We sell airframe kits to people who fly cameras for survey and film work, and who carry the aircraft to the site by car. We need a folding quadcopter frame, sold bare: the customer adds motors, propellers, electronics, battery and camera.

1. Volume: 300 frames a year.
2. Rotor axes 680 mm apart on the diagonal. Propellers are 381 mm, with at least 80 mm between tips.
3. Bare frame no heavier than 700 g. Folded, with landing gear on, it fits a case 430 x 330 x 260 mm inside.
4. It carries a 1 kg battery and a camera of up to 0.6 kg at the nose, and must balance with or without the camera. Take-off mass is up to 3.5 kg.
5. A motor pulls 20 N at most. An open arm must bear 40 N upward at the rotor, and stay open against 0.5 N m of motor reaction.
6. Arms fold and open by hand, with no tools, loose pieces or unplugging, at no more than 20 N at the rotor. They stay put in both positions.
7. Motors have flat bases with M3 screws on 16, 19 or 25 mm circles. Each has three leads with plugs 5 mm across, which need protection all the way to the body.
8. Room for a flight controller of 40 x 65 mm, a power board with holes 30.5 mm square, a battery plug of 16 x 8 mm, and a satellite mast with four M3 screws on a 22 mm circle.
9. The camera mount takes M3 screws in two rows 20 mm apart, is shielded from side knocks, and stands at least 170 mm above the ground.
10. It stands on a 20° slope without tipping. The landing gear comes off without tools.
11. Flown in dry weather, 0 to 40 °C, from grass and gravel.

We have printers, a laser cutter, lathes, mills, routers, saws and a bonding bench. Outside firms do moulding, casting, sheet metal, springs, foam, rubber and finishing.

---

**What the loads ask for**

The hardest case is 40 N at one rotor. On the longer arm it acts 211 mm from the pivot, so the fold sees 8.4 N m. It acts 238.5 mm from the centreline, so it also twists the body with 9.5 N m. Battery and camera weigh only 9.8 N and 5.9 N. The case and the 700 g limit settle most of the rest.

**Folding flat, one arm inside the other**

Arms could hinge downward. The end of the rear tube is 242 mm from its pivot, but the arm's axis is only 208 mm above the floor. Folded down, it would reach 34 mm below the feet and make the frame 269 mm high, too much for the case. So the arms turn about vertical pivots and lie along the body.

With all pivots on two lines, front and rear arms would collide. I set the front pivots at x = ±72.7 mm and the rear ones at ±48.9 mm. Half a motor clamp (14.25 mm) and half a tube (8 mm) fit in that 23.8 mm with 1.6 mm to spare. The rear arms fold first, through 116°, and the front ones follow through 124°. Parked rotor axes are 131 mm apart along the body, so the motors clear each other.

**Two thin plates instead of one thick one**

A fork 34 mm wide and 3 mm thick would see about 165 MPa from 8.4 N m in bending. Two 1.5 mm plates with 21 mm between them weigh the same and carry the moment as a push and a pull of 375 N, about 7 MPa over the full fork width, plus local bending at the pivots.

The plates are routed from carbon-fibre phenolic laminate. Routing needs no tooling and makes every window in one clamping. Upright side panels, tabbed into both plates, close the waist into a box against twist. The controller bay leaves top-plate strips only 10.5 to 13.5 mm wide, so the panels matter there.

The arms are 16 x 14 mm tubes of the same laminate. All four hold 44 cm³ of material: 119 g in aluminium, about 66 g in laminate. At the sleeve's mouth, 40 N x 184.5 mm over a section modulus of 166 mm³ gives 44 MPa.

**A pivot that motor leads can pass through**

Leads inside the tube are protected and can stay plugged in, but a 5 mm bolt across the sleeve's 13 mm passage would leave 4 mm on each side. The plugs need 5 mm. So each aluminium sleeve turns on two short brass pins, one on each plate, that end flush with the passage. An M2.5 cross screw holds the tube and draws the slit sleeve shut; 5.7 mm stays free on each side of it. Leads enter by a 9 mm hole between the motor plates and leave at the sleeve's open root.

From the motor to that hole the leads would lie bare, so the kit includes four lengths of braid 0.5 mm thick, one for each motor. Three leads of 3.5 mm fill a circle of 2.15 x 3.5 = 7.5 mm, or 8.5 mm with the braid around them, which passes the hole. The customer slides the braid over the plugs, feeds these into the tube one by one, then pushes the braid's end in after them.

How the thrust moment divides between pins and clip depends on how far the fork gives, so I size the pins for all of it. The journals bear about 16 mm apart: 8.4 N m / 16 mm is 528 N at proof load. A 3.5 mm spigot in a reamed hole passes this to the plate.

**Holding the arm without a loose lock**

A screwed or pinned lock is more positive, but adds an action or a loose piece. I use a snap clip for flight and another for transport. The solid back is the stop, the upper jaw lies against the top plate, and a spring finger curls under the tube. A 0.7 mm recess in the bottom plate gives the finger room to dip.

At eight clips a frame, 2,400 a year, moulding in PA6-GF30 suits this curled shape. It springs, and thread-forming screws grip it. I estimate release at 1.8 N m open and 1.3 N m folded, with friction 0.2. That is 9 N at the front rotor. The barb's shape alone should hold the open arm to 0.75 N m.

**Motor seats**

Two split clamps, 54 mm apart, sit between two equal laminate plates. Four slots take M3 screws on circles from 16 to 28 mm. The tube lies in the way of a key from below, so the motor is screwed to the upper plate before this goes onto the clamps. The seat is 1.5 mm above the top plate, so a flat motor base passes over it when folding. Clamps are milled aluminium with a 0.4 mm gap that shuts before the tube is crushed. A spring pin in the inner lower clamp sets the motor upright.

**Balance, camera and electronics**

A 0.6 kg camera 151 mm ahead of centre needs the 1 kg battery about 91 mm behind it. The battery plate therefore runs from y = -83 to 142 mm, with strap places for both positions. It hangs on six standoffs, with foam between pack and screw heads. The camera tray reaches ahead of the bottom plate, between two nose plates that hang 22 mm below it as shields.

Speed controllers lie between the main plates, with louvres beside them. The flight controller has a 44 x 75 mm bay under a raised cover. A 22 x 14 mm window passes the battery plug.

**Landing gear**

Legs of 6 x 4 mm tube splay 28° and put the skids 271 mm apart. Standing at 3.5 kg, each leg carries about 8.6 N. Just below the bonded plug in its top that is 8.6 N x 82 mm / 17 mm³, or 41 MPa. Two thumb screws free each side as one piece. Tees are moulded in ASA and bonded; foam feet stretch over the skids.

Screws, lock nuts, spring pins, thumb screws and braid are bought.

**Building and opening it**

The body goes together upside down on the top plate: standoffs, upper pins and transport clips, then arms, flight clips and panels. The bottom plate follows with its pins, brackets and hangers. Tray, battery plate, pad and cover come next, then motor mounts. The gear is bonded on the frame, which acts as its jig.

The trade is service. Replacing a sleeve means removing the tray, battery plate and bottom plate. A motor mount comes off by itself.

**Check against the brief**

- Volume of 300: met; only clips and tees need moulds.
- Diagonal 680 mm: met. Tip gap: met, 96 mm at the closest pair, where 80 mm is asked.
- Mass: 570 g estimated; to be weighed.
- Folded size: met, about 381 x 297 x 235 mm with gear on, in a case of 430 x 330 x 260 mm.
- Battery and camera: balance met without a camera, the pack at y = 0, and with the camera at the middle of its slots; at their front end the pack must sit at y = 97 mm, midway between the rear straps. Static stresses are low: 5.9 N x 21 mm / 13 mm³ = 9.5 MPa in the tray, and 4.9 N x 17 mm / 7.7 mm³ = 11 MPa in the battery plate at its last standoffs.
- 40 N on an arm: to be tested. Spigots bear on the plate at up to 145 MPa (528 N over 3.47 x 1.05 mm). Panel tabs see about 130 MPa on average if they share the twist equally, and more at their edges.
- 0.5 N m reaction: to be tested. Without friction the tube may start to leave its seat near this value, and nylon creep will take some preload, so the latch described below must bear this load too.
- Hand force: 9 N estimated; to be tested, as dry nylon is stiffer.
- Tool-free folding: met. Leads left plugged in: met at the pivots, open at the rear motors. Folded, the front tube lies 7.8 mm from the rear tube's lead hole, less than the 8.5 mm bundle, so a flatter bundle or another place for the hole must be worked out before release. Staying put: missed with the arms open, to be tested with them folded. There is no second lock, so a hard knock can fold an arm, and in flight that brings the aircraft down. No frame may be released until each open arm has a captive latch, worked by hand, that holds it without the clip's help. Still to be worked out are a catch on the fork's open side that draws back clear of the 16 mm tube, stays below the propeller and can't shake loose, and the knock that it must bear. The model doesn't have these latches.
- Motor patterns, lead room, controller, power board, plug and mast: met; the board's holes are 30.5 mm square, and the mast's slots take circles from 17.6 to 24.8 mm. Lead protection: to be tested over the short way from motor to tube, met from there to the body. Around three 3.5 mm leads the braid has 0.5 mm to spare in the tube's 9 mm hole, but the brief gives only the plugs' size, so the fit has to be tried with real motors before release. The model doesn't have the braid.
- Camera screws: met, by two 3.2 mm slots 20 mm apart. Height: met, 195 mm against 170 mm. Side shield: to be tested by knocks.
- 20° slope: met. Even with all mass at cover height, it tips at about 33° lengthwise and 30° sideways.
- Tool-free gear: met. Landing strength: to be tested.
- 0 to 40 °C: to be tested, chiefly clip grip. Grass and gravel: to be tested.

design.py (build123d, millimetres) builds the pieces and their assembly, and ends with product, the parts list, where each made piece names the folder of its shop programs. Its other words: bodies: what moves as one, the first standing still; joins: how the copies of a body hold; joints: a tree, each at 0 in the pose drawn; holds_by: the pair that keeps a setting, or hand, or load; stops: copies that meet at the end of a range; followers: pushed along until they touch; order: each copy with the way it comes from, and how far; show: about six seconds of the product at work; limbs: a latch, tab or flap that bends as part of its piece; carries: the load of its use; yearly: how many are made in a year; spec: the ratings, loads, sizes and flows of such a product; tools: tool points with their payload. Part 1 of 2:

FILE: design.py
"""Folding carbon quadcopter frame, 680 mm, sold without motors or electronics. The nose points to -y."""

import math
from collections import namedtuple

from build123d import *


YEARLY = 300
CARBON = "phenolic laminate"
ALUMINIUM = "aluminium 6061-T6"
FRAME_GRAMS = 570
CAMERA_KG, BATTERY_KG, GRAVITY = 0.6, 1, 9.81
PROOF_THRUST = 40  # newtons on a locked arm, twice a motor's peak

# Sheet and screws; screws in tapped metal take thread locker, those in the clips form their own thread, which grips them
SHEET = 1.5
GAP = 21  # between the main plates
CORNER_R = 1.5
WINDOW_R = 1.1
M3, M3_PITCH, M3_CORE, M3_CLEAR = 3, 0.5, 2.5, 3.2
M25, M25_PITCH, M25_CORE, M25_CLEAR = 2.5, 0.45, 2.05, 2.7
SLOT_W = 3  # vents and strap slots; slots for M3 screws are M3_CLEAR wide
NARROW_W = 2
TAB_SLOT_W = 1.6
TAB_PLAY = 0.2  # endwise in the bottom plate, which goes on last; in the top plate the tabs are snug and stand by themselves
RELIEF_D = 2.2  # at a tab's root
LEAD_IN = 0.5
EDGE_BREAK = 0.3
DRAFT = 0.5

# Arms
DIAGONAL = 680
ROTOR_X = 238.5  # the rotor axes stand on a rectangle that is nearly square
ROTOR_Y = math.sqrt((DIAGONAL / 2) ** 2 - ROTOR_X ** 2)
TUBE_D, TUBE_BORE = 16, 14
FRONT_TUBE, REAR_TUBE = 228, 239
FRONT_SWEEP, REAR_SWEEP = 34, 26  # open arms, from the cross axis
TUBE_START = 3  # from the pivot
TUBE_TIP = 31  # beyond the rotor axis
CLIP_AT = 45.5  # flight clip, from the pivot
FRONT_PARK_AT, REAR_PARK_AT = 32.5, 34  # transport clips, from the pivot
CROSS_HOLE_D = 2.6  # close on the cross screw, as it sets the rotor axis upright
LEAD_HOLE_D, LEAD_HOLE_AT = 9, -12  # from the rotor axis: the motor leads enter on the side that lies outward when folded

# Pivot sleeve, between two short pins that leave its bore free for the motor leads
SLEEVE_D, SLEEVE_BORE = 20, 16.1
SLEEVE_ROOT, SLEEVE_MOUTH = -6, 26.5
LEAD_WAY_D = 13  # sleeved 3.5 mm bullet plugs pass here and beside the cross screw
SLIT_W, SLIT_START = 1.5, 7
CROSS_AT = 21.5
CROSS_FLATS, CROSS_FLAT_START, CROSS_FLAT_R = 18.6, 14.5, 4  # seats of the cross screw and its nut
PIVOT_D, PIVOT_PLAY, END_PLAY = 5, 0.04, 0.3
COLLAR_D, COLLAR_T = 10, 1  # the pin's collar is screwed against the plate, and is the thrust bearing
SPIGOT_D, SPIGOT_PLAY = 3.5, 0.03  # in a reamed hole of the plate, it takes the arm's moment in shear
SPIGOT_L = 1.2  # it ends inside the thinnest sheet, so that the screw's head clamps the plate
SPIGOT_LEAD = 0.15
PIN_L = (GAP - LEAD_WAY_D) / 2  # from the plate
THRUST_FLATS = GAP - 2 * COLLAR_T - END_PLAY
THRUST_FLAT_END = 5.5

# Arm clip, of red glass-filled nylon: x along the tube, y toward its back
CLIP_W = 10
CLIP_BACK, CLIP_MOUTH, CLIP_CORNER = 23, -10, 0.8
CLIP_SCREWS = (9.6, 18.8)
CLIP_FOOT_SCREWS = CLIP_SCREWS[1:]  # from below only the outer one, behind the finger
CLIP_PILOT_D, CLIP_PILOTS = 2, (7, 9.5)  # plain holes for thread-forming screws: at the floor, and depth of the inner and the outer ones
JAW_RAMP, JAW_TIP = -4, 1.5  # where the upper jaw's lead-in starts, and its thickness at the tip
FINGER_ROOT, FINGER_TIP = 1.5, -8.5  # the lower jaw is a tapered spring that curls under the tube, from just above its axis
FINGER_ROOT_T, FINGER_T, FINGER_TIP_T = 3, 2.2, 1  # at the root, under the tube and at the tip
FINGER_SLIT = 3.5  # frees it from the clip's back
FINGER_BACK = TUBE_D / 2 + FINGER_ROOT_T
BARB, BARB_R, BARB_RAMP = 1.5, 0.8, 0.7  # height, nose, and fall of the lead-in
# In moist nylon the finger presses the seated tube with 22 N and the passing one with 70 N. An open arm leaves at 1.8 N m
# and a folded one at 1.3 N m with friction 0.2; the barb's shape alone holds the open arm to 0.75 N m.
PRELOAD = 0.45  # the finger is drawn free: the seated tube bends it so far
BARB_AT = -math.sqrt((BARB - PRELOAD) * (TUBE_D - BARB + PRELOAD))
FINGER_SWING = 7  # degrees that let the tube pass
FINGER_ROOM, FINGER_ROOM_DEPTH, FINGER_ROOM_R = (CLIP_W + 1, 14), 0.7, 2.1  # recess in the bottom plate that the finger dips into
CLIP_POCKET_W, CLIP_POCKET_Z, CLIP_WEB = 3.4, (5, 8.5), 2

# Motor mount
MOUNT_L, MOUNT_W = 61, 29.5
MOUNT_GAP = 24  # between the motor plates: a folded motor passes 1.5 above the top plate
MOUNT_SCREWS = (54, 22)
MOUNT_WAIST = (14, 20, 2.5)  # notch in each side: floor, mouth, depth
MOUNT_END = (11, 15, 3)  # notch in each end
SHAFT_HOLE_D = 10
MOTOR_SLOT = (8, 14)  # radii: M3 motor screws on the 16, 19 and 25 mm patterns
AXIAL_SLOT = (9.5, 15.5)
TIE_SLOT, TIE_SLOT_Y = (18.5, 23), 5.5
CLAMP_T, CLAMP_W, CLAMP_CHAMFER = 6, 28.5, 0.8
CLAMP_GAP = 0.4  # the screws run free in the tapped base: 0.25 N m gives 400 N each, and the gap shuts before the tube is crushed
CROWN_R, LUG_Y, LUG_BLEND = 11, 8, 1.8  # a round crown between two screw lugs
CLOCK_PIN_D, CLOCK_PIN_L, CLOCK_PIN_WALL = 2, 4, 0.4  # spring pin ISO 8752 in the inner base's crown
CLOCK_HOLE_D = 2.1  # in the tube: the pin sets the mount level and keeps it from rolling or walking off

# Main plates: points are of the right half
FORK_TIP, FORK_BACK, FORK_MOUTH = 49.5, 23.5, -10.5  # along and across the open arm
SHOULDER_X, SHOULDER_Y, SHOULDER_FOOT = 83.5, -93.5, -105.5
TOP_WAIST, BOTTOM_WAIST, REAR_WAIST = 32.5, 33.5, 35.5
WAIST_STEP = (-18, 2)
HIP_START, HIP_X, HIP_Y, HIP_END = 95, 59.5, 108.5, 128
TAIL_CROTCH, TAIL_Y = -11.5, 172.5
TOP_NOSE = [(8.5, -152), (11, -155), (45, -155), (51, -149.5)]
BOTTOM_NOSE = [(17, -144), (21, -149.5)]
FORK_WINDOW = (5, -8.5, -4)  # across the arm: straight side, inner corner, outer corner
FRONT_WINDOW, REAR_WINDOW = (5.5, 28.5), (8.5, 30.5)
SPARE_CLIP_AT, SPARE_CLIP_L = 32.5, 5.7  # slots for a clip nearer the pivot
SHOULDER_WINDOW = (72, -108.5, 9, 13)  # x, y, width, length
HIP_WINDOW = (49.5, 129.5, 5, 13)
TRIANGLE = [(45, -108.5), (61, -108.5), (61, -130)]
SPARE_HOLES = [(59.5, -135), (25, 30), (60.5, 173.5)]
CHEVRONS, CHEVRON_Y, CHEVRON_PITCH = 4, 130, 8
CHEVRON_X, CHEVRON_DROP, CHEVRON_W = 22.5, 12.5, 4.4
MAST_Y, MAST_SLOT = -81, (8.8, 12.4)
PLUG_WINDOW = [(10, -63), (14, -66.5), (19, -66.5), (19, -53), (8, -47)]
BAY_Y, BAY_W, BAY_L, BAY_R = 3, 44, 75, 3  # flight controller bay
POWER_PATTERN = 30.5  # standard power board
STRAP_L = 22
FLOOR_SLOTS = (-54, -24, 3, 30)
MAIN_LEAD_Y, MAIN_LEAD_WINDOW = 47, (22, 14)  # passes the battery lead with its XT60 plug, 16 x 8, to the power board

# Standoffs
STANDOFF_D, STANDOFF_THREAD = 5, 7
COVER_RISE = 12
NOSE_POSTS = [(-39, -141), (39, -141), (0, -106)]
WAIST_POST_X, WAIST_POST_SPAN = 24, 101
TAIL_POST = (24, 160.5)

# Cover
COVER_W, COVER_L, COVER_WAIST = 56, 100, (68, 76, 2.5)
COVER_SCREWS = (42, 86)
COVER_VENTS, COVER_VENT_PITCH, COVER_VENT_L, COVER_VENT_SPAN = 6, 6.4, 8, 70
COVER_SLOT_L, COVER_SLOT_SPAN = 48, 41

# Side panels
PANEL_X, PANEL_ENDS = 30.75, (-103, 104)
PANEL_TOP_TABS, PANEL_TOP_TAB_L = (-97.5, 1, 98.5), 7
PANEL_END_TABS = PANEL_TOP_TABS[::2]  # repeated below, to close the waist's box against twist
PANEL_FOOT_TABS, PANEL_FOOT_TAB_L = (-46, 45), 17
LOUVRE_ROWS = ((-81, 4), (-28.5, 8), (61.5, 4))  # first place, count
LOUVRE_PITCH, LOUVRE_L, LOUVRE_LEAN = 7.5, 13, 30
PANEL_SLOTS, PANEL_SLOT_L = (-43.5, 43), 16

# Nose plates
NOSE_X = 34
NOSE_FRONT, NOSE_BACK, NOSE_TAIL, NOSE_H = -177.5, -151, -126, 46
NOSE_TAB_Y, NOSE_TAB_L = -140.5, 7
NOSE_FOOT_Y, NOSE_FOOT_L = -137, 14  # the lower tab takes a knock
NOSE_SLOTS, NOSE_SLOT_L, NOSE_SLOT_W = (-9.4, -5, 5, 9.4), 37, 2.6  # from the middle of the hanging part
NOSE_HOLES, NOSE_HOLE_PITCH, NOSE_HOLE_D, NOSE_HOLE_Z = 3, 14, 2, -25

# Gimbal tray
TRAY_TONGUE = [(15.5, -177), (21, -149)]
TRAY_ROOT = [(44, -147), (44, -135), (24, -129), (7, -100)]
TRAY_TIP_R = 4
TRAY_SLOT = (10, -151, 26)  # x, y, length
TRAY_EYE_Y, TRAY_EYE_L = -170.5, 9

# Battery plate: the pack is strapped under it, with its middle from y = 0 with no camera to y = 92 with the heaviest
BATTERY_SIDE = [(31.5, -46), (31.5, 16)]
BATTERY_END_W, BATTERY_ENDS, BATTERY_HIP = 45, (-83, 142), 53
BATTERY_POST_X, BATTERY_POST_Y = 16, (-61, 31, 108)  # it hangs on long standoffs
BATTERY_WINDOW_W, BATTERY_WINDOWS = 18, ((-71, 22), (40, 130))
STRAP_X, STRAP_SLOTS = 25, (-31, 1)
STRAP_NOTCH, STRAP_NOTCHES = (STRAP_L, STRAP_L + 4, 2), (70, 125)
PAD_W, PAD_T, PAD_INSET, PAD_NOTCH_W = 40, 4, 2, 7  # non-slip foam that keeps the pack off the screw heads

# Landing gear
LEG_D, LEG_BORE, LEG_L = 6, 4, 190
SKID_D, SKID_BORE, SKID_L = 7, 5, 320
SPLAY = 28
LEG_X, LEG_Y = 38, (-116, 105)  # where the leg's axis meets the bottom plate
BRACKET_T, BRACKET_FOOT = 10, 4
BRACKET_HEEL, BRACKET_TOE, BRACKET_SCREWS = 12, -18, (7, -14)  # from the leg's axis
BRACKET_THREAD, BRACKET_PILOT = 5.4, 6.3
SOCKET_D, SOCKET_FLOOR, SOCKET_END = 6.2, 11, 27  # along the leg
SOCKET_OUT, SOCKET_IN, SOCKET_BLEND = 7, 5.5, 3.5
DRILL_POINT = 118
THUMB_AT, THUMB_L = 20.5, 6
KNOB_D, KNOB_H, KNOB_RIBS, KNOB_RIB = 10, 9, 20, 0.6
KNOB_COLLAR_D, KNOB_COLLAR_H, KNOB_EYE_D = 9, 1.5, 6  # the stud's head shows in the knob's end
PLUG_D, PLUG_L = 3.9, 22  # bonded into the leg's top, so that the thumb screw can't split it
TEE_D, TEE_L = 11.5, 11
TEE_NECK_D, TEE_TOP_D, TEE_H = 10.8, 9, 20
TEE_FLOOR, GLUE_PLAY = 6.5, 0.2
FOOT_D, FOOT_L, FOOT_BORE = 26, 65, 6  # the bore stretches over the skid
FOOT_AT = 118  # inner end, from the skid's middle
FOOT_GROOVES, GROOVE_PITCH, GROOVE_W, GROOVE_DEPTH = 3, 15.5, 4, 2

# Heights
LEG_RUN = SOCKET_FLOOR + LEG_L + TEE_FLOOR
BOTTOM_Z = FOOT_D / 2 + LEG_RUN * math.cos(math.radians(SPLAY))
FLOOR_Z = BOTTOM_Z + SHEET
ARM_Z = FLOOR_Z + GAP / 2
TOP_Z = FLOOR_Z + GAP
DECK_Z = TOP_Z + SHEET
COVER_Z = DECK_Z + COVER_RISE
BATTERY_Z = BOTTOM_Z - GAP - SHEET
SKID_X = LEG_X + LEG_RUN * math.sin(math.radians(SPLAY))
SKID_Y = sum(LEG_Y) / 2

FLIP = Rot(180, 0, 0)

# heading and parked: directions of the open and the folded arm; back: 1 if the flight clip's back lies to the arm's left
Arm = namedtuple("Arm", "name pivot heading parked back reach park_at window")


def arm_at(name, side, end):
    """The arm on that side (1 right, -1 left) and end (-1 front, 1 rear)."""
    tube, sweep, park_at, window = (FRONT_TUBE, FRONT_SWEEP, FRONT_PARK_AT, FRONT_WINDOW) if end < 0 else (REAR_TUBE, REAR_SWEEP, REAR_PARK_AT, REAR_WINDOW)
    reach = TUBE_START + tube - TUBE_TIP
    pivot = (side * (ROTOR_X - reach * math.cos(math.radians(sweep))), end * (ROTOR_Y - reach * math.sin(math.radians(sweep))))
    heading = 90 - side * (90 - end * sweep)
    return Arm(name, pivot, heading, heading - side * end * (90 + sweep), side * end, reach, park_at, window)


ARMS = [arm_at("front right", 1, -1), arm_at("front left", -1, -1), arm_at("rear right", 1, 1), arm_at("rear left", -1, 1)]
FRONT, REAR = ARMS[0], ARMS[2]


def beside(arm, along, across, parked=False):
    """The point so far along the arm from its pivot, and so far toward the back of its clip."""
    turn = math.radians(arm.parked if parked else arm.heading)
    left = across * arm.back * (-1 if parked else 1)
    return (arm.pivot[0] + along * math.cos(turn) - left * math.sin(turn), arm.pivot[1] + along * math.sin(turn) + left * math.cos(turn))


def on_leg(along, out):
    """The point of a bracket's profile so far down the leg's axis, and so far outside it."""
    turn = math.radians(SPLAY)
    return (along * math.sin(turn) + out * math.cos(turn), out * math.sin(turn) - along * math.cos(turn))


def both_sides(points):
    return [(side * x, y) for x, y in points for side in (1, -1)]


def whole(half):
    """A symmetric outline from its right half."""
    return half + [(-x, y) for x, y in reversed(half) if x]


def corners(size, y=0):
    return both_sides([(size[0] / 2, y - size[1] / 2), (size[0] / 2, y + size[1] / 2)])


def at_clips(places):
    """Those places across each flight clip, then across each transport clip."""
    return [beside(arm, arm.park_at if parked else CLIP_AT, across, parked) for parked in (False, True) for arm in ARMS for across in places]


POSTS = NOSE_POSTS + corners((2 * WAIST_POST_X, WAIST_POST_SPAN), BAY_Y) + both_sides([TAIL_POST])
COVER_POSTS = corners(COVER_SCREWS, BAY_Y)
HANGER_POSTS = both_sides([(BATTERY_POST_X, y) for y in BATTERY_POST_Y])
PIVOTS = [arm.pivot for arm in ARMS]
UPPER_CLIP_SCREWS, LOWER_CLIP_SCREWS = at_clips(CLIP_SCREWS), at_clips(CLIP_FOOT_SCREWS)
GEAR_SCREWS = both_sides([(LEG_X + x, y) for y in LEG_Y for x in BRACKET_SCREWS])


def rounded(points, radius):
    with BuildSketch() as shape:
        Polygon(*points, align=None)
        fillet(shape.vertices(), radius)
    return shape.sketch


def radial_slots(radii, count, start):
    with BuildSketch() as slots:
        with PolarLocations(sum(radii) / 2, count, start):
            SlotCenterToCenter(radii[1] - radii[0], M3_CLEAR)
    return slots.sketch


def tab_slots(places, length):
    """Slots along y whose round ends stop a tab of that length."""
    with BuildSketch() as slots:
        with Locations(*both_sides(places)):
            SlotCenterToCenter(length - math.sqrt(TAB_SLOT_W ** 2 - SHEET ** 2), TAB_SLOT_W, rotation=90)
    return slots.sketch


def tabs(places, length, edge, way):
    """Tabs with a lead-in on the edge at that y, pointing that way, and the reliefs beside their roots."""
    with BuildSketch() as lugs:
        with Locations(*[(x, edge + way * SHEET / 2) for x in places]):
            Rectangle(length, SHEET)
        chamfer(lugs.vertices().group_by(Axis.Y)[-1 if way > 0 else 0], EDGE_BREAK)
    with BuildSketch() as reliefs:
        with Locations(*[(x + side * (length + RELIEF_D) / 2, edge) for x in places for side in (1, -1)]):
            Circle(RELIEF_D / 2)
    return lugs.sketch, reliefs.sketch


def notch(size, edge):
    """Half of a notch in an edge that far from the middle, as (along the edge, from the middle)."""
    floor, mouth, depth = size
    return [(floor / 2, edge - depth), (mouth / 2, edge)]


def main_plate(nose, waist, screws):
    """What the top and the bottom plate share: forks, fold holes, windows and vents."""
    half = [*nose, beside(FRONT, 0, FORK_BACK), beside(FRONT, FORK_TIP, FORK_BACK), beside(FRONT, FORK_TIP, FORK_MOUTH),
            (SHOULDER_X, SHOULDER_FOOT), (SHOULDER_X, SHOULDER_Y), (waist, SHOULDER_Y), (waist, WAIST_STEP[0]), (REAR_WAIST, WAIST_STEP[1]),
            (REAR_WAIST, HIP_START), (HIP_X, HIP_Y), (HIP_X, HIP_END),
            beside(REAR, FORK_TIP, FORK_MOUTH), beside(REAR, FORK_TIP, FORK_BACK), beside(REAR, TAIL_CROTCH, FORK_BACK), (0, TAIL_Y)]
    straight, inner, outer = FORK_WINDOW
    rise = CHEVRON_W / 2
    chevron = rounded(whole([(0, -rise), (CHEVRON_X, -CHEVRON_DROP - rise), (CHEVRON_X, rise - CHEVRON_DROP), (0, rise)]), WINDOW_R)
    with BuildSketch() as plate:
        add(rounded(whole(half), CORNER_R))
        for arm in ARMS:
            near, far = arm.window
            add(rounded([beside(arm, *p) for p in ((near, straight), (near, inner), (far, outer), (far, straight))], WINDOW_R), mode=Mode.SUBTRACT)
            with Locations(*[beside(arm, SPARE_CLIP_AT, across) for across in CLIP_SCREWS]):
                SlotOverall(SPARE_CLIP_L, M25_CLEAR, rotation=arm.heading, mode=Mode.SUBTRACT)
        for x, y, width, length in (SHOULDER_WINDOW, HIP_WINDOW):
            with Locations(*both_sides([(x, y)])):
                RectangleRounded(width, length, WINDOW_R, mode=Mode.SUBTRACT)
        with Locations(*[(0, CHEVRON_Y + k * CHEVRON_PITCH) for k in range(CHEVRONS)]):
            add(chevron, mode=Mode.SUBTRACT)
        with Locations(*POSTS, *COVER_POSTS, *both_sides(SPARE_HOLES)):  # below, the cover posts' holes pass a hex key
            Circle(M3_CLEAR / 2, mode=Mode.SUBTRACT)
        with Locations(*screws):
            Circle(M25_CLEAR / 2, mode=Mode.SUBTRACT)
        with Locations(*PIVOTS):
            Circle(SPIGOT_D / 2, mode=Mode.SUBTRACT)
    return plate.sketch


def make_top_plate():
    with BuildPart() as plate:
        with BuildSketch():
            add(main_plate(TOP_NOSE, TOP_WAIST, UPPER_CLIP_SCREWS))
            for side in (1, -1):
                add(rounded([(side * x, y) for x, y in TRIANGLE], WINDOW_R), mode=Mode.SUBTRACT)
            add(rounded(whole(PLUG_WINDOW), WINDOW_R), mode=Mode.SUBTRACT)
            with Locations((0, BAY_Y)):
                RectangleRounded(BAY_W, BAY_L, BAY_R, mode=Mode.SUBTRACT)
            with Locations((0, MAST_Y)):
                add(radial_slots(MAST_SLOT, 4, 45), mode=Mode.SUBTRACT)
                Circle(M3_CLEAR / 2, mode=Mode.SUBTRACT)
            add(tab_slots([(NOSE_X, NOSE_TAB_Y)], NOSE_TAB_L), mode=Mode.SUBTRACT)
            add(tab_slots([(PANEL_X, y) for y in PANEL_TOP_TABS], PANEL_TOP_TAB_L), mode=Mode.SUBTRACT)
        extrude(amount=SHEET)
    return plate.part


def foot_slots():
    """The bottom plate's slots for the tabs of the nose plates and side panels."""
    with BuildSketch() as slots:
        for x, places, length in ((NOSE_X, [NOSE_FOOT_Y], NOSE_FOOT_L), (PANEL_X, PANEL_FOOT_TABS, PANEL_FOOT_TAB_L), (PANEL_X, PANEL_END_TABS, PANEL_TOP_TAB_L)):
            add(tab_slots([(x, y) for y in places], length + TAB_PLAY))
    return slots.sketch


def finger_rooms():
    with BuildSketch() as rooms:
        for heading, place in zip([arm.heading for arm in ARMS] + [arm.parked for arm in ARMS], at_clips([0])):
            with Locations(place):
                RectangleRounded(*FINGER_ROOM, FINGER_ROOM_R, rotation=heading)
    return rooms.sketch


def make_bottom_plate():
    with BuildPart() as plate:
        with BuildSketch():
            add(main_plate(BOTTOM_NOSE, BOTTOM_WAIST, LOWER_CLIP_SCREWS))
            with Locations(*[(0, y) for y in FLOOR_SLOTS]):
                SlotOverall(STRAP_L, SLOT_W, mode=Mode.SUBTRACT)
            with Locations((0, MAIN_LEAD_Y)):
                RectangleRounded(*MAIN_LEAD_WINDOW, BAY_R, mode=Mode.SUBTRACT)
            with Locations(*GEAR_SCREWS, *HANGER_POSTS, *corners((POWER_PATTERN, POWER_PATTERN), BAY_Y)):
                Circle(M3_CLEAR / 2, mode=Mode.SUBTRACT)
        extrude(amount=SHEET)
        with BuildSketch():
            add(foot_slots())
        extrude(amount=SHEET, mode=Mode.SUBTRACT)
        chamfer(plate.edges(Select.LAST).group_by(Axis.Z)[-1], EDGE_BREAK)
        with BuildSketch(Plane.XY.offset(SHEET)):
            add(finger_rooms())
        extrude(amount=-FINGER_ROOM_DEPTH, mode=Mode.SUBTRACT)
    return plate.part


def make_side_panel():
    """x along the body, y up from the arms' plane."""
    with BuildPart() as panel:
        with BuildSketch():
            with Locations((sum(PANEL_ENDS) / 2, 0)):
                Rectangle(PANEL_ENDS[1] - PANEL_ENDS[0], GAP)
            for places, length, way in ((PANEL_TOP_TABS, PANEL_TOP_TAB_L, 1), (PANEL_FOOT_TABS, PANEL_FOOT_TAB_L, -1), (PANEL_END_TABS, PANEL_TOP_TAB_L, -1)):
                lugs, reliefs = tabs(places, length, way * GAP / 2, way)
                add(lugs)
                add(reliefs, mode=Mode.SUBTRACT)
            with Locations(*[(first + k * LOUVRE_PITCH, 0) for first, count in LOUVRE_ROWS for k in range(count)]):
                SlotOverall(LOUVRE_L, SLOT_W, rotation=90 + LOUVRE_LEAN, mode=Mode.SUBTRACT)
            with Locations(*[(x, 0) for x in PANEL_SLOTS]):
                SlotOverall(PANEL_SLOT_L, SLOT_W, mode=Mode.SUBTRACT)
        extrude(amount=SHEET)
    return panel.part


def make_nose_plate():
    """x along the body, y up from the top plate's underside."""
    middle = (NOSE_FRONT + NOSE_BACK) / 2
    with BuildPart() as plate:
        with BuildSketch() as outline:
            Polygon((NOSE_FRONT, 0), (NOSE_FRONT, -NOSE_H), (NOSE_BACK, -NOSE_H), (NOSE_BACK, -GAP), (NOSE_TAIL, -GAP), (NOSE_TAIL, 0), align=None)
            fillet(outline.vertices(), WINDOW_R)
            for place, length, edge, way in ((NOSE_TAB_Y, NOSE_TAB_L, 0, 1), (NOSE_FOOT_Y, NOSE_FOOT_L, -GAP, -1)):
                lugs, reliefs = tabs([place], length, edge, way)
                add(lugs)
                add(reliefs, mode=Mode.SUBTRACT)
            with Locations(*[(middle + x, -NOSE_H / 2) for x in NOSE_SLOTS]):
                SlotOverall(NOSE_SLOT_L, NOSE_SLOT_W, rotation=90, mode=Mode.SUBTRACT)
            with Locations((middle, NOSE_HOLE_Z)), GridLocations(0, NOSE_HOLE_PITCH, 1, NOSE_HOLES):
                Circle(NOSE_HOLE_D / 2, mode=Mode.SUBTRACT)
        extrude(amount=SHEET)
    return plate.part


def make_cover():
    side = [(x, y) for y, x in notch(COVER_WAIST, COVER_W / 2)] + [(COVER_W / 2, COVER_L / 2)]
    with BuildPart() as cover:
        with BuildSketch():
            add(rounded(whole([(x, -y) for x, y in reversed(side)] + side), CORNER_R))
            with GridLocations(COVER_VENT_PITCH, COVER_VENT_SPAN, COVER_VENTS, 2):
                SlotOverall(COVER_VENT_L, NARROW_W, rotation=90, mode=Mode.SUBTRACT)
            with GridLocations(COVER_SLOT_SPAN, 0, 2, 1):
                SlotOverall(COVER_SLOT_L, NARROW_W, rotation=90, mode=Mode.SUBTRACT)
            with GridLocations(*COVER_SCREWS, 2, 2):
                Circle(M3_CLEAR / 2, mode=Mode.SUBTRACT)
        extrude(amount=SHEET)
    return cover.part


def make_gimbal_tray():
    x, y, length = TRAY_SLOT
    with BuildPart() as tray:
        with BuildSketch() as outline:
            Polygon(*whole(TRAY_TONGUE + TRAY_ROOT), align=None)
            fillet(outline.vertices().group_by(Axis.Y)[0], TRAY_TIP_R)
            fillet([v for v in outline.vertices() if v.Y > TRAY_EYE_Y], CORNER_R)
            with Locations(*both_sides([(x, y)])):
                SlotOverall(length, M3_CLEAR, rotation=90, mode=Mode.SUBTRACT)
            with Locations((0, TRAY_EYE_Y)):
                SlotOverall(TRAY_EYE_L, M3_CLEAR, mode=Mode.SUBTRACT)
            with Locations(*NOSE_POSTS):
                Circle(M3_CLEAR / 2, mode=Mode.SUBTRACT)
        extrude(amount=SHEET)
    return tray.part


def battery_windows():
    with BuildSketch() as windows:
        for start, end in BATTERY_WINDOWS:
            with Locations((0, (start + end) / 2)):
                RectangleRounded(BATTERY_WINDOW_W, end - start, BAY_R)
    return windows.sketch


def make_battery_plate():
    edge, (front, rear) = BATTERY_END_W / 2, BATTERY_ENDS
    half = notch(STRAP_NOTCH, edge)
    notches = [(x, y + along) for y in STRAP_NOTCHES for along, x in [(-along, x) for along, x in reversed(half)] + half]
    with BuildPart() as plate:
        with BuildSketch():
            add(rounded(whole([(edge, front), *BATTERY_SIDE, (edge, BATTERY_HIP), *notches, (edge, rear)]), CORNER_R))
            add(battery_windows(), mode=Mode.SUBTRACT)
            with Locations(*both_sides([(STRAP_X, y) for y in STRAP_SLOTS])):
                SlotOverall(STRAP_L, SLOT_W, rotation=90, mode=Mode.SUBTRACT)
            with Locations(*HANGER_POSTS):
                Circle(M3_CLEAR / 2, mode=Mode.SUBTRACT)
        extrude(amount=SHEET)
    return plate.part


def make_battery_pad():
    front, rear = BATTERY_ENDS
    with BuildPart() as pad:
        with BuildSketch():
            with Locations((0, (front + rear) / 2)):
                RectangleRounded(PAD_W, rear - front - 2 * PAD_INSET, BAY_R)
            add(battery_windows(), mode=Mode.SUBTRACT)
            with Locations(*both_sides([(BATTERY_POST_X + PAD_NOTCH_W / 2, y) for y in BATTERY_POST_Y])):
                SlotCenterToCenter(PAD_NOTCH_W, PAD_NOTCH_W, mode=Mode.SUBTRACT)
        extrude(amount=PAD_T)
    return pad.part


def make_motor_plate():
    """x along the arm, the rotor axis at the origin."""
    quarter = notch(MOUNT_WAIST, MOUNT_W / 2) + [(MOUNT_L / 2, MOUNT_W / 2)] + [(x, y) for y, x in reversed(notch(MOUNT_END, MOUNT_L / 2))]
    with BuildPart() as plate:
        with BuildSketch():
            add(rounded(whole(quarter + [(x, -y) for x, y in reversed(quarter)]), CORNER_R))
            Circle(SHAFT_HOLE_D / 2, mode=Mode.SUBTRACT)
            add(radial_slots(MOTOR_SLOT, 4, 45), mode=Mode.SUBTRACT)
            add(radial_slots(AXIAL_SLOT, 2, 0), mode=Mode.SUBTRACT)
            with GridLocations(sum(TIE_SLOT), 2 * TIE_SLOT_Y, 2, 2):
                SlotCenterToCenter(TIE_SLOT[1] - TIE_SLOT[0], M25_CLEAR, mode=Mode.SUBTRACT)
            with GridLocations(*MOUNT_SCREWS, 2, 2):
                Circle(M3_CLEAR / 2, mode=Mode.SUBTRACT)
        extrude(amount=SHEET)
    return plate.part


def tube(outside, bore, length):
    with BuildPart() as pipe:
        with BuildSketch():
            Circle(outside / 2)
            Circle(bore / 2, mode=Mode.SUBTRACT)
        extrude(amount=length)
    return pipe.part


def tube_holes(length):
    """Along an arm tube from its root: the cross screw, the clocking pin and the motor leads."""
    rotor = length - TUBE_TIP
    return CROSS_AT - TUBE_START, rotor - MOUNT_SCREWS[0] / 2, rotor + LEAD_HOLE_AT


def arm_tube(length):
    """Along z from the root; the lead hole faces +x. Turned over, it serves the other side."""
    cross, clock, leads = tube_holes(length)
    with BuildPart() as pipe:
        add(tube(TUBE_D, TUBE_BORE, length))
        with Locations((0, 0, cross)):
            Cylinder(CROSS_HOLE_D / 2, 2 * TUBE_D, rotation=(0, 90, 0), mode=Mode.SUBTRACT)
        with Locations((0, 0, clock)):
            Cylinder(CLOCK_HOLE_D / 2, 2 * TUBE_D, rotation=(90, 0, 0), mode=Mode.SUBTRACT)
        with Locations((TUBE_D / 2, 0, leads)):
            Cylinder(LEAD_HOLE_D / 2, TUBE_D, rotation=(0, 90, 0), mode=Mode.SUBTRACT)
    return pipe.part


def make_front_arm_tube():
    return arm_tube(FRONT_TUBE)


def make_rear_arm_tube():
    return arm_tube(REAR_TUBE)


def make_leg():
    return tube(LEG_D, LEG_BORE, LEG_L)


def make_leg_plug():
    with BuildPart() as plug:
        Cylinder(PLUG_D / 2, PLUG_L, align=(Align.CENTER, Align.CENTER, Align.MAX))
    return plug.part


def make_skid():
    return tube(SKID_D, SKID_BORE, SKID_L)


def clamp_profile():
    root = math.sqrt(CROWN_R ** 2 - LUG_Y ** 2)
    with BuildSketch() as profile:
        Circle(CROWN_R)
        with GridLocations(CLAMP_W / 2 + LUG_Y, 0, 2, 1):
            Rectangle(CLAMP_W / 2 - LUG_Y, MOUNT_GAP)
        fillet([profile.vertices().sort_by_distance((side * LUG_Y, root))[0] for side in (1, -1)], LUG_BLEND)
        Circle(TUBE_D / 2, mode=Mode.SUBTRACT)
        split(bisect_by=Plane.XZ.offset(-CLAMP_GAP / 2), keep=Keep.BOTTOM)
    return profile.sketch


def clamp(screw_hole):
    """Half a clamp, crown up; the tube runs along x through the origin."""
    with BuildPart() as half:
        with BuildSketch(Plane.YZ):
            add(clamp_profile())
        extrude(amount=CLAMP_T / 2, both=True)
        upright = half.edges().filter_by(Axis.Z).group_by(Axis.Y)
        chamfer(upright[0] + upright[-1], CLAMP_CHAMFER)
        Hole(CLOCK_PIN_D / 2)
        with GridLocations(0, MOUNT_SCREWS[1], 1, 2):
            Hole(screw_hole / 2)
    return half.part


def make_clamp_half():
    return clamp(M3_CLEAR)


def make_clamp_base():
    """The lower half, tapped through for a screw from each side."""
    return clamp(M3)


def make_pivot_sleeve():
    """The tube runs along x, the pivot along z."""
    outer, bore, way = SLEEVE_D / 2, SLEEVE_BORE / 2, LEAD_WAY_D / 2
    outward = (Align.MIN, Align.CENTER, Align.CENTER)
    with BuildPart() as sleeve:
        with BuildSketch():
            Polygon((SLEEVE_ROOT, way + LEAD_IN), (SLEEVE_ROOT + LEAD_IN, way), (TUBE_START, way), (TUBE_START, bore),
                    (SLEEVE_MOUTH - LEAD_IN, bore), (SLEEVE_MOUTH, bore + LEAD_IN), (SLEEVE_MOUTH, outer - LEAD_IN), (SLEEVE_MOUTH - LEAD_IN, outer),
                    (SLEEVE_ROOT + LEAD_IN, outer), (SLEEVE_ROOT, outer - LEAD_IN), align=None)
        revolve(axis=Axis.X)
        with Locations(*[(SLEEVE_ROOT, 0, side * (THRUST_FLATS + outer) / 2) for side in (1, -1)]):
            Box(THRUST_FLAT_END - SLEEVE_ROOT, SLEEVE_D, outer, align=outward, mode=Mode.SUBTRACT)
        with BuildSketch():
            with Locations(*[(CROSS_FLAT_START, side * (CROSS_FLATS + outer) / 2) for side in (1, -1)]):
                RectangleRounded(SLEEVE_MOUTH, outer, CROSS_FLAT_R, align=outward[:2])
            with Locations((SLEEVE_MOUTH, 0)):
                SlotOverall(2 * (SLEEVE_MOUTH - SLIT_START), SLIT_W)
        extrude(amount=SLEEVE_D, both=True, mode=Mode.SUBTRACT)
        with Locations(Pos(0, 0, THRUST_FLATS / 2), FLIP * Pos(0, 0, THRUST_FLATS / 2)):
            CounterSinkHole(PIVOT_D / 2, PIVOT_D / 2 + EDGE_BREAK, counter_sink_angle=90)
        with Locations(Plane.XZ), Locations((CROSS_AT, 0)):
            Hole(CROSS_HOLE_D / 2)
    return sleeve.part


def make_pivot_pin():
    """z = 0 lies on the plate: the spigot below, the collar and the journal above."""
    spigot, journal, thread = (SPIGOT_D - SPIGOT_PLAY) / 2, (PIVOT_D - PIVOT_PLAY) / 2, M25 / 2
    with BuildPart() as pin:
        with BuildSketch(Plane.XZ):
            Polygon((thread, -SPIGOT_L), (spigot - SPIGOT_LEAD, -SPIGOT_L), (spigot, SPIGOT_LEAD - SPIGOT_L), (spigot, 0), (COLLAR_D / 2, 0), (COLLAR_D / 2, COLLAR_T),
                    (journal, COLLAR_T), (journal, PIN_L - LEAD_IN), (journal - LEAD_IN, PIN_L), (thread, PIN_L), align=None)
        revolve(axis=Axis.Z)
    return pin.part


def standoff(length, depth):
    """A round post along z with a thread so deep in each end."""
    with BuildPart() as spacer:
        Cylinder(STANDOFF_D / 2, length, align=(Align.CENTER, Align.CENTER, Align.MIN))
        chamfer(spacer.edges().filter_by(GeomType.CIRCLE), EDGE_BREAK)
        Hole(M3_CORE / 2)
        with Locations((0, 0, 0), (0, 0, length)):
            Cylinder(M3 / 2, 2 * depth, mode=Mode.SUBTRACT)
    return spacer.part


def make_long_standoff():
    return standoff(GAP, STANDOFF_THREAD)


def make_short_standoff():
    return standoff(COVER_RISE, COVER_RISE)


def clip_profile():
    """The solid upper jaw passes the thrust to the top plate; the finger below snaps over the tube and presses it into the seat."""
    r, high = TUBE_D / 2, GAP / 2
    barb, tip, post = (BARB_AT, BARB - r), BARB - BARB_RAMP - r, FINGER_BACK + FINGER_SLIT
    with BuildSketch() as profile:
        with BuildLine():
            Polyline((0, r), (JAW_RAMP, r), (CLIP_MOUTH, high - JAW_TIP), (CLIP_MOUTH, high), (CLIP_BACK - CLIP_CORNER, high), (CLIP_BACK, high - CLIP_CORNER),
                     (CLIP_BACK, CLIP_CORNER - high), (CLIP_BACK - CLIP_CORNER, -high), (post, -high), (post, FINGER_ROOT))
            SagittaArc((post, FINGER_ROOT), (FINGER_BACK, FINGER_ROOT), -FINGER_SLIT / 2)
            Line((FINGER_BACK, FINGER_ROOT), (FINGER_BACK, 0))
            TangentArc((FINGER_BACK, 0), (0, -r - FINGER_T), tangent=(0, -1))
            Polyline((0, -r - FINGER_T), (FINGER_TIP, tip - FINGER_TIP_T), (FINGER_TIP, tip), barb)
            TangentArc((0, -r), barb, tangent=(-1, 0))
            CenterArc((0, 0), r, -90, 180)
        make_face()
        fillet([profile.vertices().sort_by_distance(point)[0] for point in (barb, (FINGER_TIP, tip), (CLIP_MOUTH, high - JAW_TIP))], BARB_R)
    return profile.sketch


def clip_body():
    """The clip without its screw holes."""
    with BuildPart() as clip:
        with BuildSketch(Plane.YZ):
            add(clip_profile())
        extrude(amount=CLIP_W / 2, both=True, taper=DRAFT)
        for side in (1, -1):
            with BuildSketch(Plane(origin=(side * CLIP_WEB / 2, sum(CLIP_SCREWS) / 2, sum(CLIP_POCKET_Z) / 2), x_dir=(0, 1, 0), z_dir=(side, 0, 0))):
                RectangleRounded(CLIP_POCKET_W, CLIP_POCKET_Z[1] - CLIP_POCKET_Z[0], WINDOW_R)
            extrude(amount=CLIP_W, taper=-2 * DRAFT, mode=Mode.SUBTRACT)
    return clip.part


def clip_cores(side):
    """The screw holes in a clip's top (1) or underside (-1), as solids."""
    with BuildPart() as holes:
        for y, depth in zip(CLIP_SCREWS, CLIP_PILOTS):
            if side > 0 or y in CLIP_FOOT_SCREWS:
                with BuildSketch(Plane(origin=(0, y, side * (GAP / 2 - depth)), z_dir=(0, 0, side))):
                    Circle(CLIP_PILOT_D / 2)
                extrude(amount=2 * depth, taper=-DRAFT)
    return holes.part


def make_arm_clip():
    with BuildPart() as clip:
        add(clip_body())
        for side in (1, -1):
            add(clip_cores(side), mode=Mode.SUBTRACT)
    return clip.part


def drilled(diameter, depth):
    """A blind hole down from the origin, with the drill's point."""
    point = diameter / 2 / math.tan(math.radians(DRILL_POINT / 2))
    with BuildPart() as hole:
        with BuildSketch(Plane.XZ):
            Polygon((0, 0), (0, -depth - point), (diameter / 2, -depth), (diameter / 2, 0), align=None)
        revolve(axis=Axis.Z)
    return hole.part


def bracket_profile():
    """x outward, y up; the leg's axis meets the bottom plate at the origin."""
    sin, cos = math.sin(math.radians(SPLAY)), math.cos(math.radians(SPLAY))
    heel = on_leg((BRACKET_HEEL - SOCKET_OUT * cos) / sin, SOCKET_OUT)
    instep = on_leg((BRACKET_FOOT - SOCKET_IN * sin) / cos, -SOCKET_IN)
    with BuildSketch() as profile:
        Polygon((BRACKET_TOE, 0), (BRACKET_TOE, -BRACKET_FOOT), instep, on_leg(SOCKET_END, -SOCKET_IN), on_leg(SOCKET_END, SOCKET_OUT), heel, (BRACKET_HEEL, 0), align=None)
        fillet([profile.vertices().sort_by_distance(point)[0] for point in (heel, instep)], SOCKET_BLEND)
    return profile.sketch


def make_leg_bracket():
    top = (Align.CENTER, Align.CENTER, Align.MAX)
    heel, toe = BRACKET_SCREWS
    with BuildPart() as bracket:
        with BuildSketch(Plane.XZ):
            add(bracket_profile())
        extrude(amount=BRACKET_T / 2, both=True)
        with Locations(Rot(0, 180 - SPLAY, 0) * Pos(0, 0, SOCKET_END)):
            add(drilled(SOCKET_D, SOCKET_END - SOCKET_FLOOR), mode=Mode.SUBTRACT)
            Cone(SOCKET_D / 2, SOCKET_D / 2 + LEAD_IN, LEAD_IN, align=top, mode=Mode.SUBTRACT)
        with Locations(Rot(0, -SPLAY, 0) * Pos(SOCKET_OUT, 0, -THUMB_AT) * Rot(0, 90, 0)):
            Cylinder(M3 / 2, SOCKET_OUT, align=top, mode=Mode.SUBTRACT)
        with Locations((heel, 0, 0)):
            add(drilled(M3_CORE, BRACKET_PILOT), mode=Mode.SUBTRACT)
        with Locations((heel, 0, 0), (toe, 0, 0)):
            Cylinder(M3 / 2, BRACKET_THREAD, align=top, mode=Mode.SUBTRACT)
    return bracket.part


def tee_body():
    """The tee without its bores: the skid runs along y, the leg along z."""
    with BuildPart() as tee:
        Cylinder(TEE_D / 2, TEE_L, rotation=(90, 0, 0))
        Cone(TEE_NECK_D / 2, TEE_TOP_D / 2, TEE_H, align=(Align.CENTER, Align.CENTER, Align.MIN))
    return tee.part


def tee_bores():
    """The skid's bore and the leg's, each with its lead-in."""
    skid, leg = (SKID_D + GLUE_PLAY) / 2, (LEG_D + GLUE_PLAY) / 2
    end, mouth = TEE_L / 2, leg + (TEE_H - EDGE_BREAK - TEE_FLOOR) * math.tan(math.radians(DRAFT))
    with BuildPart() as through:
        with BuildSketch():
            Polygon((0, -end), (skid + EDGE_BREAK, -end), (skid, EDGE_BREAK - end), (skid, end - EDGE_BREAK), (skid + EDGE_BREAK, end), (0, end), align=None)
        revolve(axis=Axis.Y)
    with BuildPart() as blind:
        with BuildSketch(Plane.XZ):
            Polygon((0, TEE_FLOOR), (leg, TEE_FLOOR), (mouth, TEE_H - EDGE_BREAK), (mouth + EDGE_BREAK, TEE_H), (0, TEE_H), align=None)
        revolve(axis=Axis.Z)
    return through.part, blind.part


def make_tee():
    with BuildPart() as tee:
        add(tee_body())
        add(tee_bores(), mode=Mode.SUBTRACT)
    return tee.part


def make_foot():
    with BuildPart() as foot:
        with BuildSketch(Plane.XZ):
            with Locations((FOOT_BORE / 2, 0)):
                Rectangle((FOOT_D - FOOT_BORE) / 2, FOOT_L, align=Align.MIN)
            with Locations((FOOT_D / 2, FOOT_L / 2)), GridLocations(0, GROOVE_PITCH, 1, FOOT_GROOVES):
                Rectangle(2 * GROOVE_DEPTH, GROOVE_W, mode=Mode.SUBTRACT)
        revolve(axis=Axis.Z)
    return foot.part


# Bought parts
BUTTON_HEADS = {M3: (5.7, 1.65, 2), M25: (4.7, 1.4, 1.5)}  # ISO 7380: across, high, key
LOCK_NUT = (5, 2.3, 3.5)  # M2.5 with a nylon insert, as sold after DIN 985: across flats, hexagon's height, whole height
PAN_HEAD = (5.6, 2.4)  # ISO 7045 M3
SHORT_SCREW, TRAY_SCREW, MOUNT_SCREW, FOLD_SCREW, CLIP_SCREW, CROSS_SCREW = 6, 8, 20, 5, 8, 25
CLIP_SCREW_PITCH = 1.1


def headed(d, length, across, high, rim):
    with BuildPart() as screw:
        with BuildSketch(Plane.XZ):
            with BuildLine():
                crown = (across / 4, high)
                Polyline(crown, (0, high), (0, -length), (d / 2 - EDGE_BREAK, -length), (d / 2, EDGE_BREAK - length), (d / 2, 0), (across / 2, 0), (across / 2, rim))
                RadiusArc((across / 2, rim), crown, -across / 2)
            make_face()
        revolve(axis=Axis.Z)
    return screw.part


def button_screw(d, length):
    across, high, key = BUTTON_HEADS[d]
    with BuildPart() as screw:
        add(headed(d, length, across, high, EDGE_BREAK))
        with BuildSketch(Plane.XY.offset(high)):
            RegularPolygon(key / 2, 6, major_radius=False)
        extrude(amount=-0.7 * high, mode=Mode.SUBTRACT)
    return screw.part


def make_post_screw():
    return button_screw(M3, SHORT_SCREW)


def make_tray_screw():
    return button_screw(M3, TRAY_SCREW)


def make_mount_screw():
    return button_screw(M3, MOUNT_SCREW)


def make_fold_screw():
    return button_screw(M25, FOLD_SCREW)


def make_clip_screw():
    return button_screw(M25, CLIP_SCREW)


def make_cross_screw():
    return button_screw(M25, CROSS_SCREW)


def make_bracket_screw():
    across, high = PAN_HEAD
    with BuildPart() as screw:
        add(headed(M3, SHORT_SCREW, across, high, high / 2))
        with Locations((0, 0, high)), PolarLocations(0, 2, angular_range=180):
            Box(across / 2, 2 * EDGE_BREAK, high, mode=Mode.SUBTRACT)
    return screw.part


def make_cross_nut():
    flats, hexagon, high = LOCK_NUT
    with BuildPart() as nut:
        with BuildSketch():
            RegularPolygon(flats / 2, 6, major_radius=False)
        extrude(amount=hexagon)
        with Locations((0, 0, hexagon)):
            Cone(0.47 * flats, 0.4 * flats, high - hexagon, align=(Align.CENTER, Align.CENTER, Align.MIN))
        Hole(M25 / 2)
    return nut.part


def make_clocking_pin():
    with BuildPart() as pin:
        Cylinder(CLOCK_PIN_D / 2, CLOCK_PIN_L, align=(Align.CENTER, Align.CENTER, Align.MIN))
        chamfer(pin.edges().filter_by(GeomType.CIRCLE), CLOCK_PIN_WALL / 2)
        Hole(CLOCK_PIN_D / 2 - CLOCK_PIN_WALL)
        Box(CLOCK_PIN_WALL / 2, CLOCK_PIN_D, CLOCK_PIN_L, align=(Align.CENTER, Align.MIN, Align.MIN), mode=Mode.SUBTRACT)
    return pin.part


def make_thumb_screw():
    base = (Align.CENTER, Align.CENTER, Align.MIN)
    with BuildPart() as screw:
        with Locations((0, 0, KNOB_COLLAR_H)):
            Cylinder(KNOB_D / 2, KNOB_H - KNOB_COLLAR_H, align=base)
        chamfer(screw.edges().group_by(Axis.Z)[-1], LEAD_IN)
        with PolarLocations(KNOB_D / 2, KNOB_RIBS):
            Box(KNOB_RIB, KNOB_RIB, 2 * KNOB_H, rotation=(0, 0, 45), mode=Mode.SUBTRACT)
        Cylinder(KNOB_COLLAR_D / 2, KNOB_COLLAR_H, align=base)
        with Locations((0, 0, KNOB_H)):
            Cylinder(KNOB_EYE_D / 2, 2 * LEAD_IN, mode=Mode.SUBTRACT)
            with PolarLocations(0, 2, angular_range=180):
                Box(KNOB_EYE_D / 2, KNOB_RIB, M3, mode=Mode.SUBTRACT)
        Cylinder(M3 / 2, THUMB_L, align=(Align.CENTER, Align.CENTER, Align.MAX))
    return screw.part


# Places
ALONG_X = Plane.YZ.location  # lays a tube along x, with its cross hole along y


def at_pivot(arm, parked=False):
    return Location((*arm.pivot, ARM_Z), (0, 0, arm.parked if parked else arm.heading))


def at_rotor(arm):
    return at_pivot(arm) * Pos(arm.reach, 0, 0)


def at_tube(arm):
    """With the lead hole on the side of the flight clip's back."""
    return at_pivot(arm) * Pos(TUBE_START, 0, 0) * Rot(180 * (arm.back < 0), 0, 0) * ALONG_X


def at_clip(arm, parked=False):
    return at_pivot(arm, parked) * Pos(arm.park_at if parked else CLIP_AT, 0, 0) * Rot(0, 0, 180 * ((arm.back < 0) != parked))


def at_cross(arm, way):
    """On the sleeve's flat toward the clip's back (1) or its mouth (-1), z outward."""
    return at_pivot(arm) * Pos(CROSS_AT, 0, 0) * Rot(-90 * way * arm.back, 0, 0) * Pos(0, 0, CROSS_FLATS / 2)


def upright(x, z):
    """For a sheet that stands along the body, its middle at x."""
    return Pos(x - SHEET / 2, 0, z) * Plane.YZ.location

CLIPS = [at_clip(arm, parked) for parked in (False, True) for arm in ARMS]
BRACKETS = [Location((side * LEG_X, y, BOTTOM_Z), (0, 0, 90 - 90 * side)) for side in (1, -1) for y in LEG_Y]
LEGS = [place * Rot(0, -SPLAY, 0) for place in BRACKETS]
SKIDS = [Location((side * SKID_X, SKID_Y, FOOT_D / 2), (-90, 0, 0)) for side in (1, -1)]

if __name__ == "__main__":
    top_plate, bottom_plate, side_panel, nose_plate = make_top_plate(), make_bottom_plate(), make_side_panel(), make_nose_plate()
    cover, gimbal_tray, battery_plate, motor_plate = make_cover(), make_gimbal_tray(), make_battery_plate(), make_motor_plate()
    front_tube, rear_tube, leg, skid = make_front_arm_tube(), make_rear_arm_tube(), make_leg(), make_skid()
    clamp_half, clamp_base, sleeve, pin, clip = make_clamp_half(), make_clamp_base(), make_pivot_sleeve(), make_pivot_pin(), make_arm_clip()
    long_standoff, short_standoff, bracket, tee, foot = make_long_standoff(), make_short_standoff(), make_leg_bracket(), make_tee(), make_foot()
    battery_pad, leg_plug = make_battery_pad(), make_leg_plug()
    post_screw, tray_screw, mount_screw, fold_screw = make_post_screw(), make_tray_screw(), make_mount_screw(), make_fold_screw()
    clip_screw, cross_screw, bracket_screw, thumb_screw = make_clip_screw(), make_cross_screw(), make_bracket_screw(), make_thumb_screw()
    cross_nut, clocking_pin = make_cross_nut(), make_clocking_pin()
    assembly = Compound(children=[
        Pos(0, 0, BOTTOM_Z) * bottom_plate,  # Bottom plate-1
        Pos(0, 0, TOP_Z) * top_plate,  # Top plate-1
        Pos(0, BAY_Y, COVER_Z) * cover,  # Cover-1
        Pos(0, 0, BOTTOM_Z - SHEET) * gimbal_tray,  # Gimbal tray-1
        Pos(0, 0, BATTERY_Z) * battery_plate,  # Battery plate-1
        Pos(0, 0, BATTERY_Z - PAD_T) * battery_pad,  # Battery pad-1
        *[upright(side * PANEL_X, ARM_Z) * side_panel for side in (1, -1)],  # Side panel
        *[upright(side * NOSE_X, TOP_Z) * nose_plate for side in (1, -1)],  # Nose plate
        *[Pos(x, y, FLOOR_Z) * long_standoff for x, y in POSTS],  # Long standoff
        *[Pos(x, y, BOTTOM_Z - GAP) * long_standoff for x, y in HANGER_POSTS],  # Long standoff
        *[Pos(x, y, DECK_Z) * short_standoff for x, y in COVER_POSTS],  # Short standoff
        *[Pos(x, y, DECK_Z) * post_screw for x, y in POSTS],  # Top screw
        *[Pos(x, y, BOTTOM_Z) * FLIP * post_screw for x, y in POSTS[len(NOSE_POSTS):]],  # Bottom screw
        *[Pos(x, y, BOTTOM_Z - SHEET) * FLIP * tray_screw for x, y in NOSE_POSTS],  # Tray screw
        *[Pos(x, y, TOP_Z) * FLIP * post_screw for x, y in COVER_POSTS],  # Cover screw
        *[Pos(x, y, COVER_Z + SHEET) * post_screw for x, y in COVER_POSTS],  # Cover screw
        *[Pos(x, y, FLOOR_Z) * post_screw for x, y in HANGER_POSTS],  # Battery plate screw
        *[Pos(x, y, BATTERY_Z) * FLIP * post_screw for x, y in HANGER_POSTS],  # Battery plate screw
        *[Pos(x, y, TOP_Z) * FLIP * pin for x, y in PIVOTS],  # Pivot pin
        *[Pos(x, y, FLOOR_Z) * pin for x, y in PIVOTS],  # Pivot pin
        *[Pos(x, y, DECK_Z) * fold_screw for x, y in PIVOTS],  # Fold screw
        *[Pos(x, y, BOTTOM_Z) * FLIP * fold_screw for x, y in PIVOTS],  # Fold screw
        *[place * clip for place in CLIPS],  # Arm clip
        *[Pos(x, y, DECK_Z) * clip_screw for x, y in UPPER_CLIP_SCREWS],  # Clip screw
        *[Pos(x, y, BOTTOM_Z) * FLIP * clip_screw for x, y in LOWER_CLIP_SCREWS],  # Clip screw
        *[at_pivot(arm) * sleeve for arm in ARMS],  # Pivot sleeve
        *[at_tube(arm) * front_tube for arm in ARMS[:2]],  # Front arm tube
        *[at_tube(arm) * rear_tube for arm in ARMS[2:]],  # Rear arm tube
        *[at_cross(arm, -1) * cross_screw for arm in ARMS],  # Cross screw
        *[at_cross(arm, 1) * cross_nut for arm in ARMS],  # Cross nut
        *[at_rotor(arm) * Pos(0, 0, z) * motor_plate for arm in ARMS for z in (-MOUNT_GAP / 2 - SHEET, MOUNT_GAP / 2)],  # Motor plate
        *[at_rotor(arm) * Pos(end * MOUNT_SCREWS[0] / 2, 0, 0) * clamp_half for arm in ARMS for end in (-1, 1)],  # Clamp half
        *[at_rotor(arm) * Pos(end * MOUNT_SCREWS[0] / 2, 0, 0) * FLIP * clamp_base for arm in ARMS for end in (-1, 1)],  # Clamp base
        *[at_rotor(arm) * Pos(-MOUNT_SCREWS[0] / 2, 0, -CROWN_R) * clocking_pin for arm in ARMS],  # Clocking pin
        *[at_rotor(arm) * Pos(x, y, MOUNT_GAP / 2 + SHEET) * mount_screw for arm in ARMS for x, y in corners(MOUNT_SCREWS)],  # Mount screw
        *[at_rotor(arm) * Pos(x, y, -MOUNT_GAP / 2 - SHEET) * FLIP * post_screw for arm in ARMS for x, y in corners(MOUNT_SCREWS)],  # Base screw
        *[place * bracket for place in BRACKETS],  # Leg bracket
        *[Pos(x, y, FLOOR_Z) * bracket_screw for x, y in GEAR_SCREWS],  # Bracket screw
        *[place * Pos(LEG_D / 2 + THUMB_L, 0, -THUMB_AT) * Rot(0, 90, 0) * thumb_screw for place in LEGS],  # Thumb screw
        *[place * Pos(0, 0, -SOCKET_FLOOR - LEG_L) * leg for place in LEGS],  # Leg
        *[place * Pos(0, 0, -SOCKET_FLOOR) * leg_plug for place in LEGS],  # Leg plug
        *[place * Pos(0, 0, -LEG_RUN) * tee for place in LEGS],  # Tee
        *[place * Pos(0, 0, -SKID_L / 2) * skid for place in SKIDS],  # Skid
        *[place * Rot(turn, 0, 0) * Pos(0, 0, FOOT_AT) * foot for place in SKIDS for turn in (180, 0)],  # Foot
    ])


def copies(name, first, count=1):
    return [f"{name}-{k}" for k in range(first, first + count)]


def made(name, material, finish, **more):
    return {name: {"folder": name.lower().replace(" ", "_"), "material": material, "finish": finish, **more}}


def put(names, way, travel):
    return {"put": names, "from": list(way), "travel": travel}


def direction(place, x, y, z):
    return list((place * Pos(x, y, z)).position - place.position)


UP, DOWN = (0, 0, 1), (0, 0, -1)
DARK, RED = "#3a3c3e plastic", "#d0222a anodised aluminium"
TUBES = copies("Front arm tube", 1, 2) + copies("Rear arm tube", 1, 2)
HANGERS, FLIGHT_SCREWS = len(HANGER_POSTS), len(ARMS) * len(CLIP_SCREWS)

# The body is built upside down on the top plate, where two screws clock each clip and the panels stand in their slots
order = [
    {"put": ["Top plate-1"]},
    put(copies("Short standoff", 1, 4), UP, 15),
    put(copies("Cover screw", 1, 4), DOWN, 15),
    put(copies("Long standoff", 1, len(POSTS)) + copies("Pivot pin", 1, 4) + copies("Arm clip", 5, 4), DOWN, 25),
    put(copies("Top screw", 1, len(POSTS)) + copies("Fold screw", 1, 4) + copies("Clip screw", FLIGHT_SCREWS + 1, FLIGHT_SCREWS), UP, 20),
]
for k, arm in enumerate(ARMS):
    outward = direction(at_pivot(arm), 1, 0, 0)
    order += [
        {"group": f"{arm.name} arm", "steps": [
            {"put": copies("Pivot sleeve", k + 1)},
            put([TUBES[k]], outward, 30),
            put(copies("Cross screw", k + 1), direction(at_cross(arm, -1), 0, 0, 1), 30),
            put(copies("Cross nut", k + 1), direction(at_cross(arm, 1), 0, 0, 1), 10)]},
        put([f"@{arm.name} arm"], DOWN, 30),
        put(copies("Arm clip", k + 1), direction(at_clip(arm), 0, 1, 0), 25),
    ]
order += [
    put(copies("Clip screw", 1, FLIGHT_SCREWS), UP, 20),
    put(copies("Side panel", 1, 2) + copies("Nose plate", 1, 2), DOWN, 50),
    {"group": "floor", "steps": [
        {"put": ["Bottom plate-1"]},
        put(copies("Pivot pin", 5, 4), UP, 10),
        put(copies("Fold screw", 5, 4), DOWN, 15),
        put(copies("Leg bracket", 1, 4) + copies("Long standoff", len(POSTS) + 1, HANGERS), DOWN, 30),
        put(copies("Bracket screw", 1, 8) + copies("Battery plate screw", 1, HANGERS), UP, 15)]},
    put(["@floor"], DOWN, 35),
    put(copies("Bottom screw", 1, 6) + copies("Clip screw", len(UPPER_CLIP_SCREWS) + 1, len(LOWER_CLIP_SCREWS)), DOWN, 15),
    put(["Gimbal tray-1", "Battery plate-1"], DOWN, 30),
    put(copies("Tray screw", 1, 3) + copies("Battery plate screw", HANGERS + 1, HANGERS), DOWN, 15),
    put(["Battery pad-1"], DOWN, 15),
    put(["Cover-1"], UP, 15),
    put(copies("Cover screw", 5, 4), UP, 15),
]
for k, arm in enumerate(ARMS):
    order += [
        {"group": f"{arm.name} mount", "steps": [
            {"put": copies("Clamp base", 2 * k + 1)},
            put(copies("Clocking pin", k + 1), DOWN, 10),
            put(copies("Motor plate", 2 * k + 1), DOWN, 15),
            put(copies("Clamp base", 2 * k + 2), UP, 15),
            put(copies("Base screw", 4 * k + 1, 4), DOWN, 15)]},
        put([f"@{arm.name} mount"], DOWN, 20),
        put(copies("Clamp half", 2 * k + 1, 2), UP, 20),
        put(copies("Motor plate", 2 * k + 2), UP, 15),
        put(copies("Mount screw", 4 * k + 1, 4), UP, 25),
    ]
# The gear is bonded on the frame, which is its jig: the sockets set the legs, and the skid clocks both tees before the adhesive is run in
for k, place in enumerate(LEGS):
    along = direction(place, 0, 0, -1)
    order += [
        {"group": f"leg {k + 1}", "steps": [{"put": copies("Leg", k + 1)}, put(copies("Leg plug", k + 1), direction(place, 0, 0, 1), 25)]},
        put([f"@leg {k + 1}"], along, 25),
        put(copies("Thumb screw", k + 1), direction(place, 1, 0, 0), 8),
        put(copies("Tee", k + 1), along, 20),
    ]
order += [
    put(copies("Skid", 1, 2), (0, 1, 0), SKID_L),
    put(["Foot-1", "Foot-3"], (0, -1, 0), 50),
    put(["Foot-2", "Foot-4"], (0, 1, 0), 50),
]

FOLDS = {f"{arm.name} fold": arm.parked - arm.heading for arm in ARMS}
FINGERS = [f"{arm.name} {use} catch" for use in ("flight", "transport") for arm in ARMS]

product = {
    "name": "Folding carbon quadcopter frame, 680 mm",
    "yearly": YEARLY,
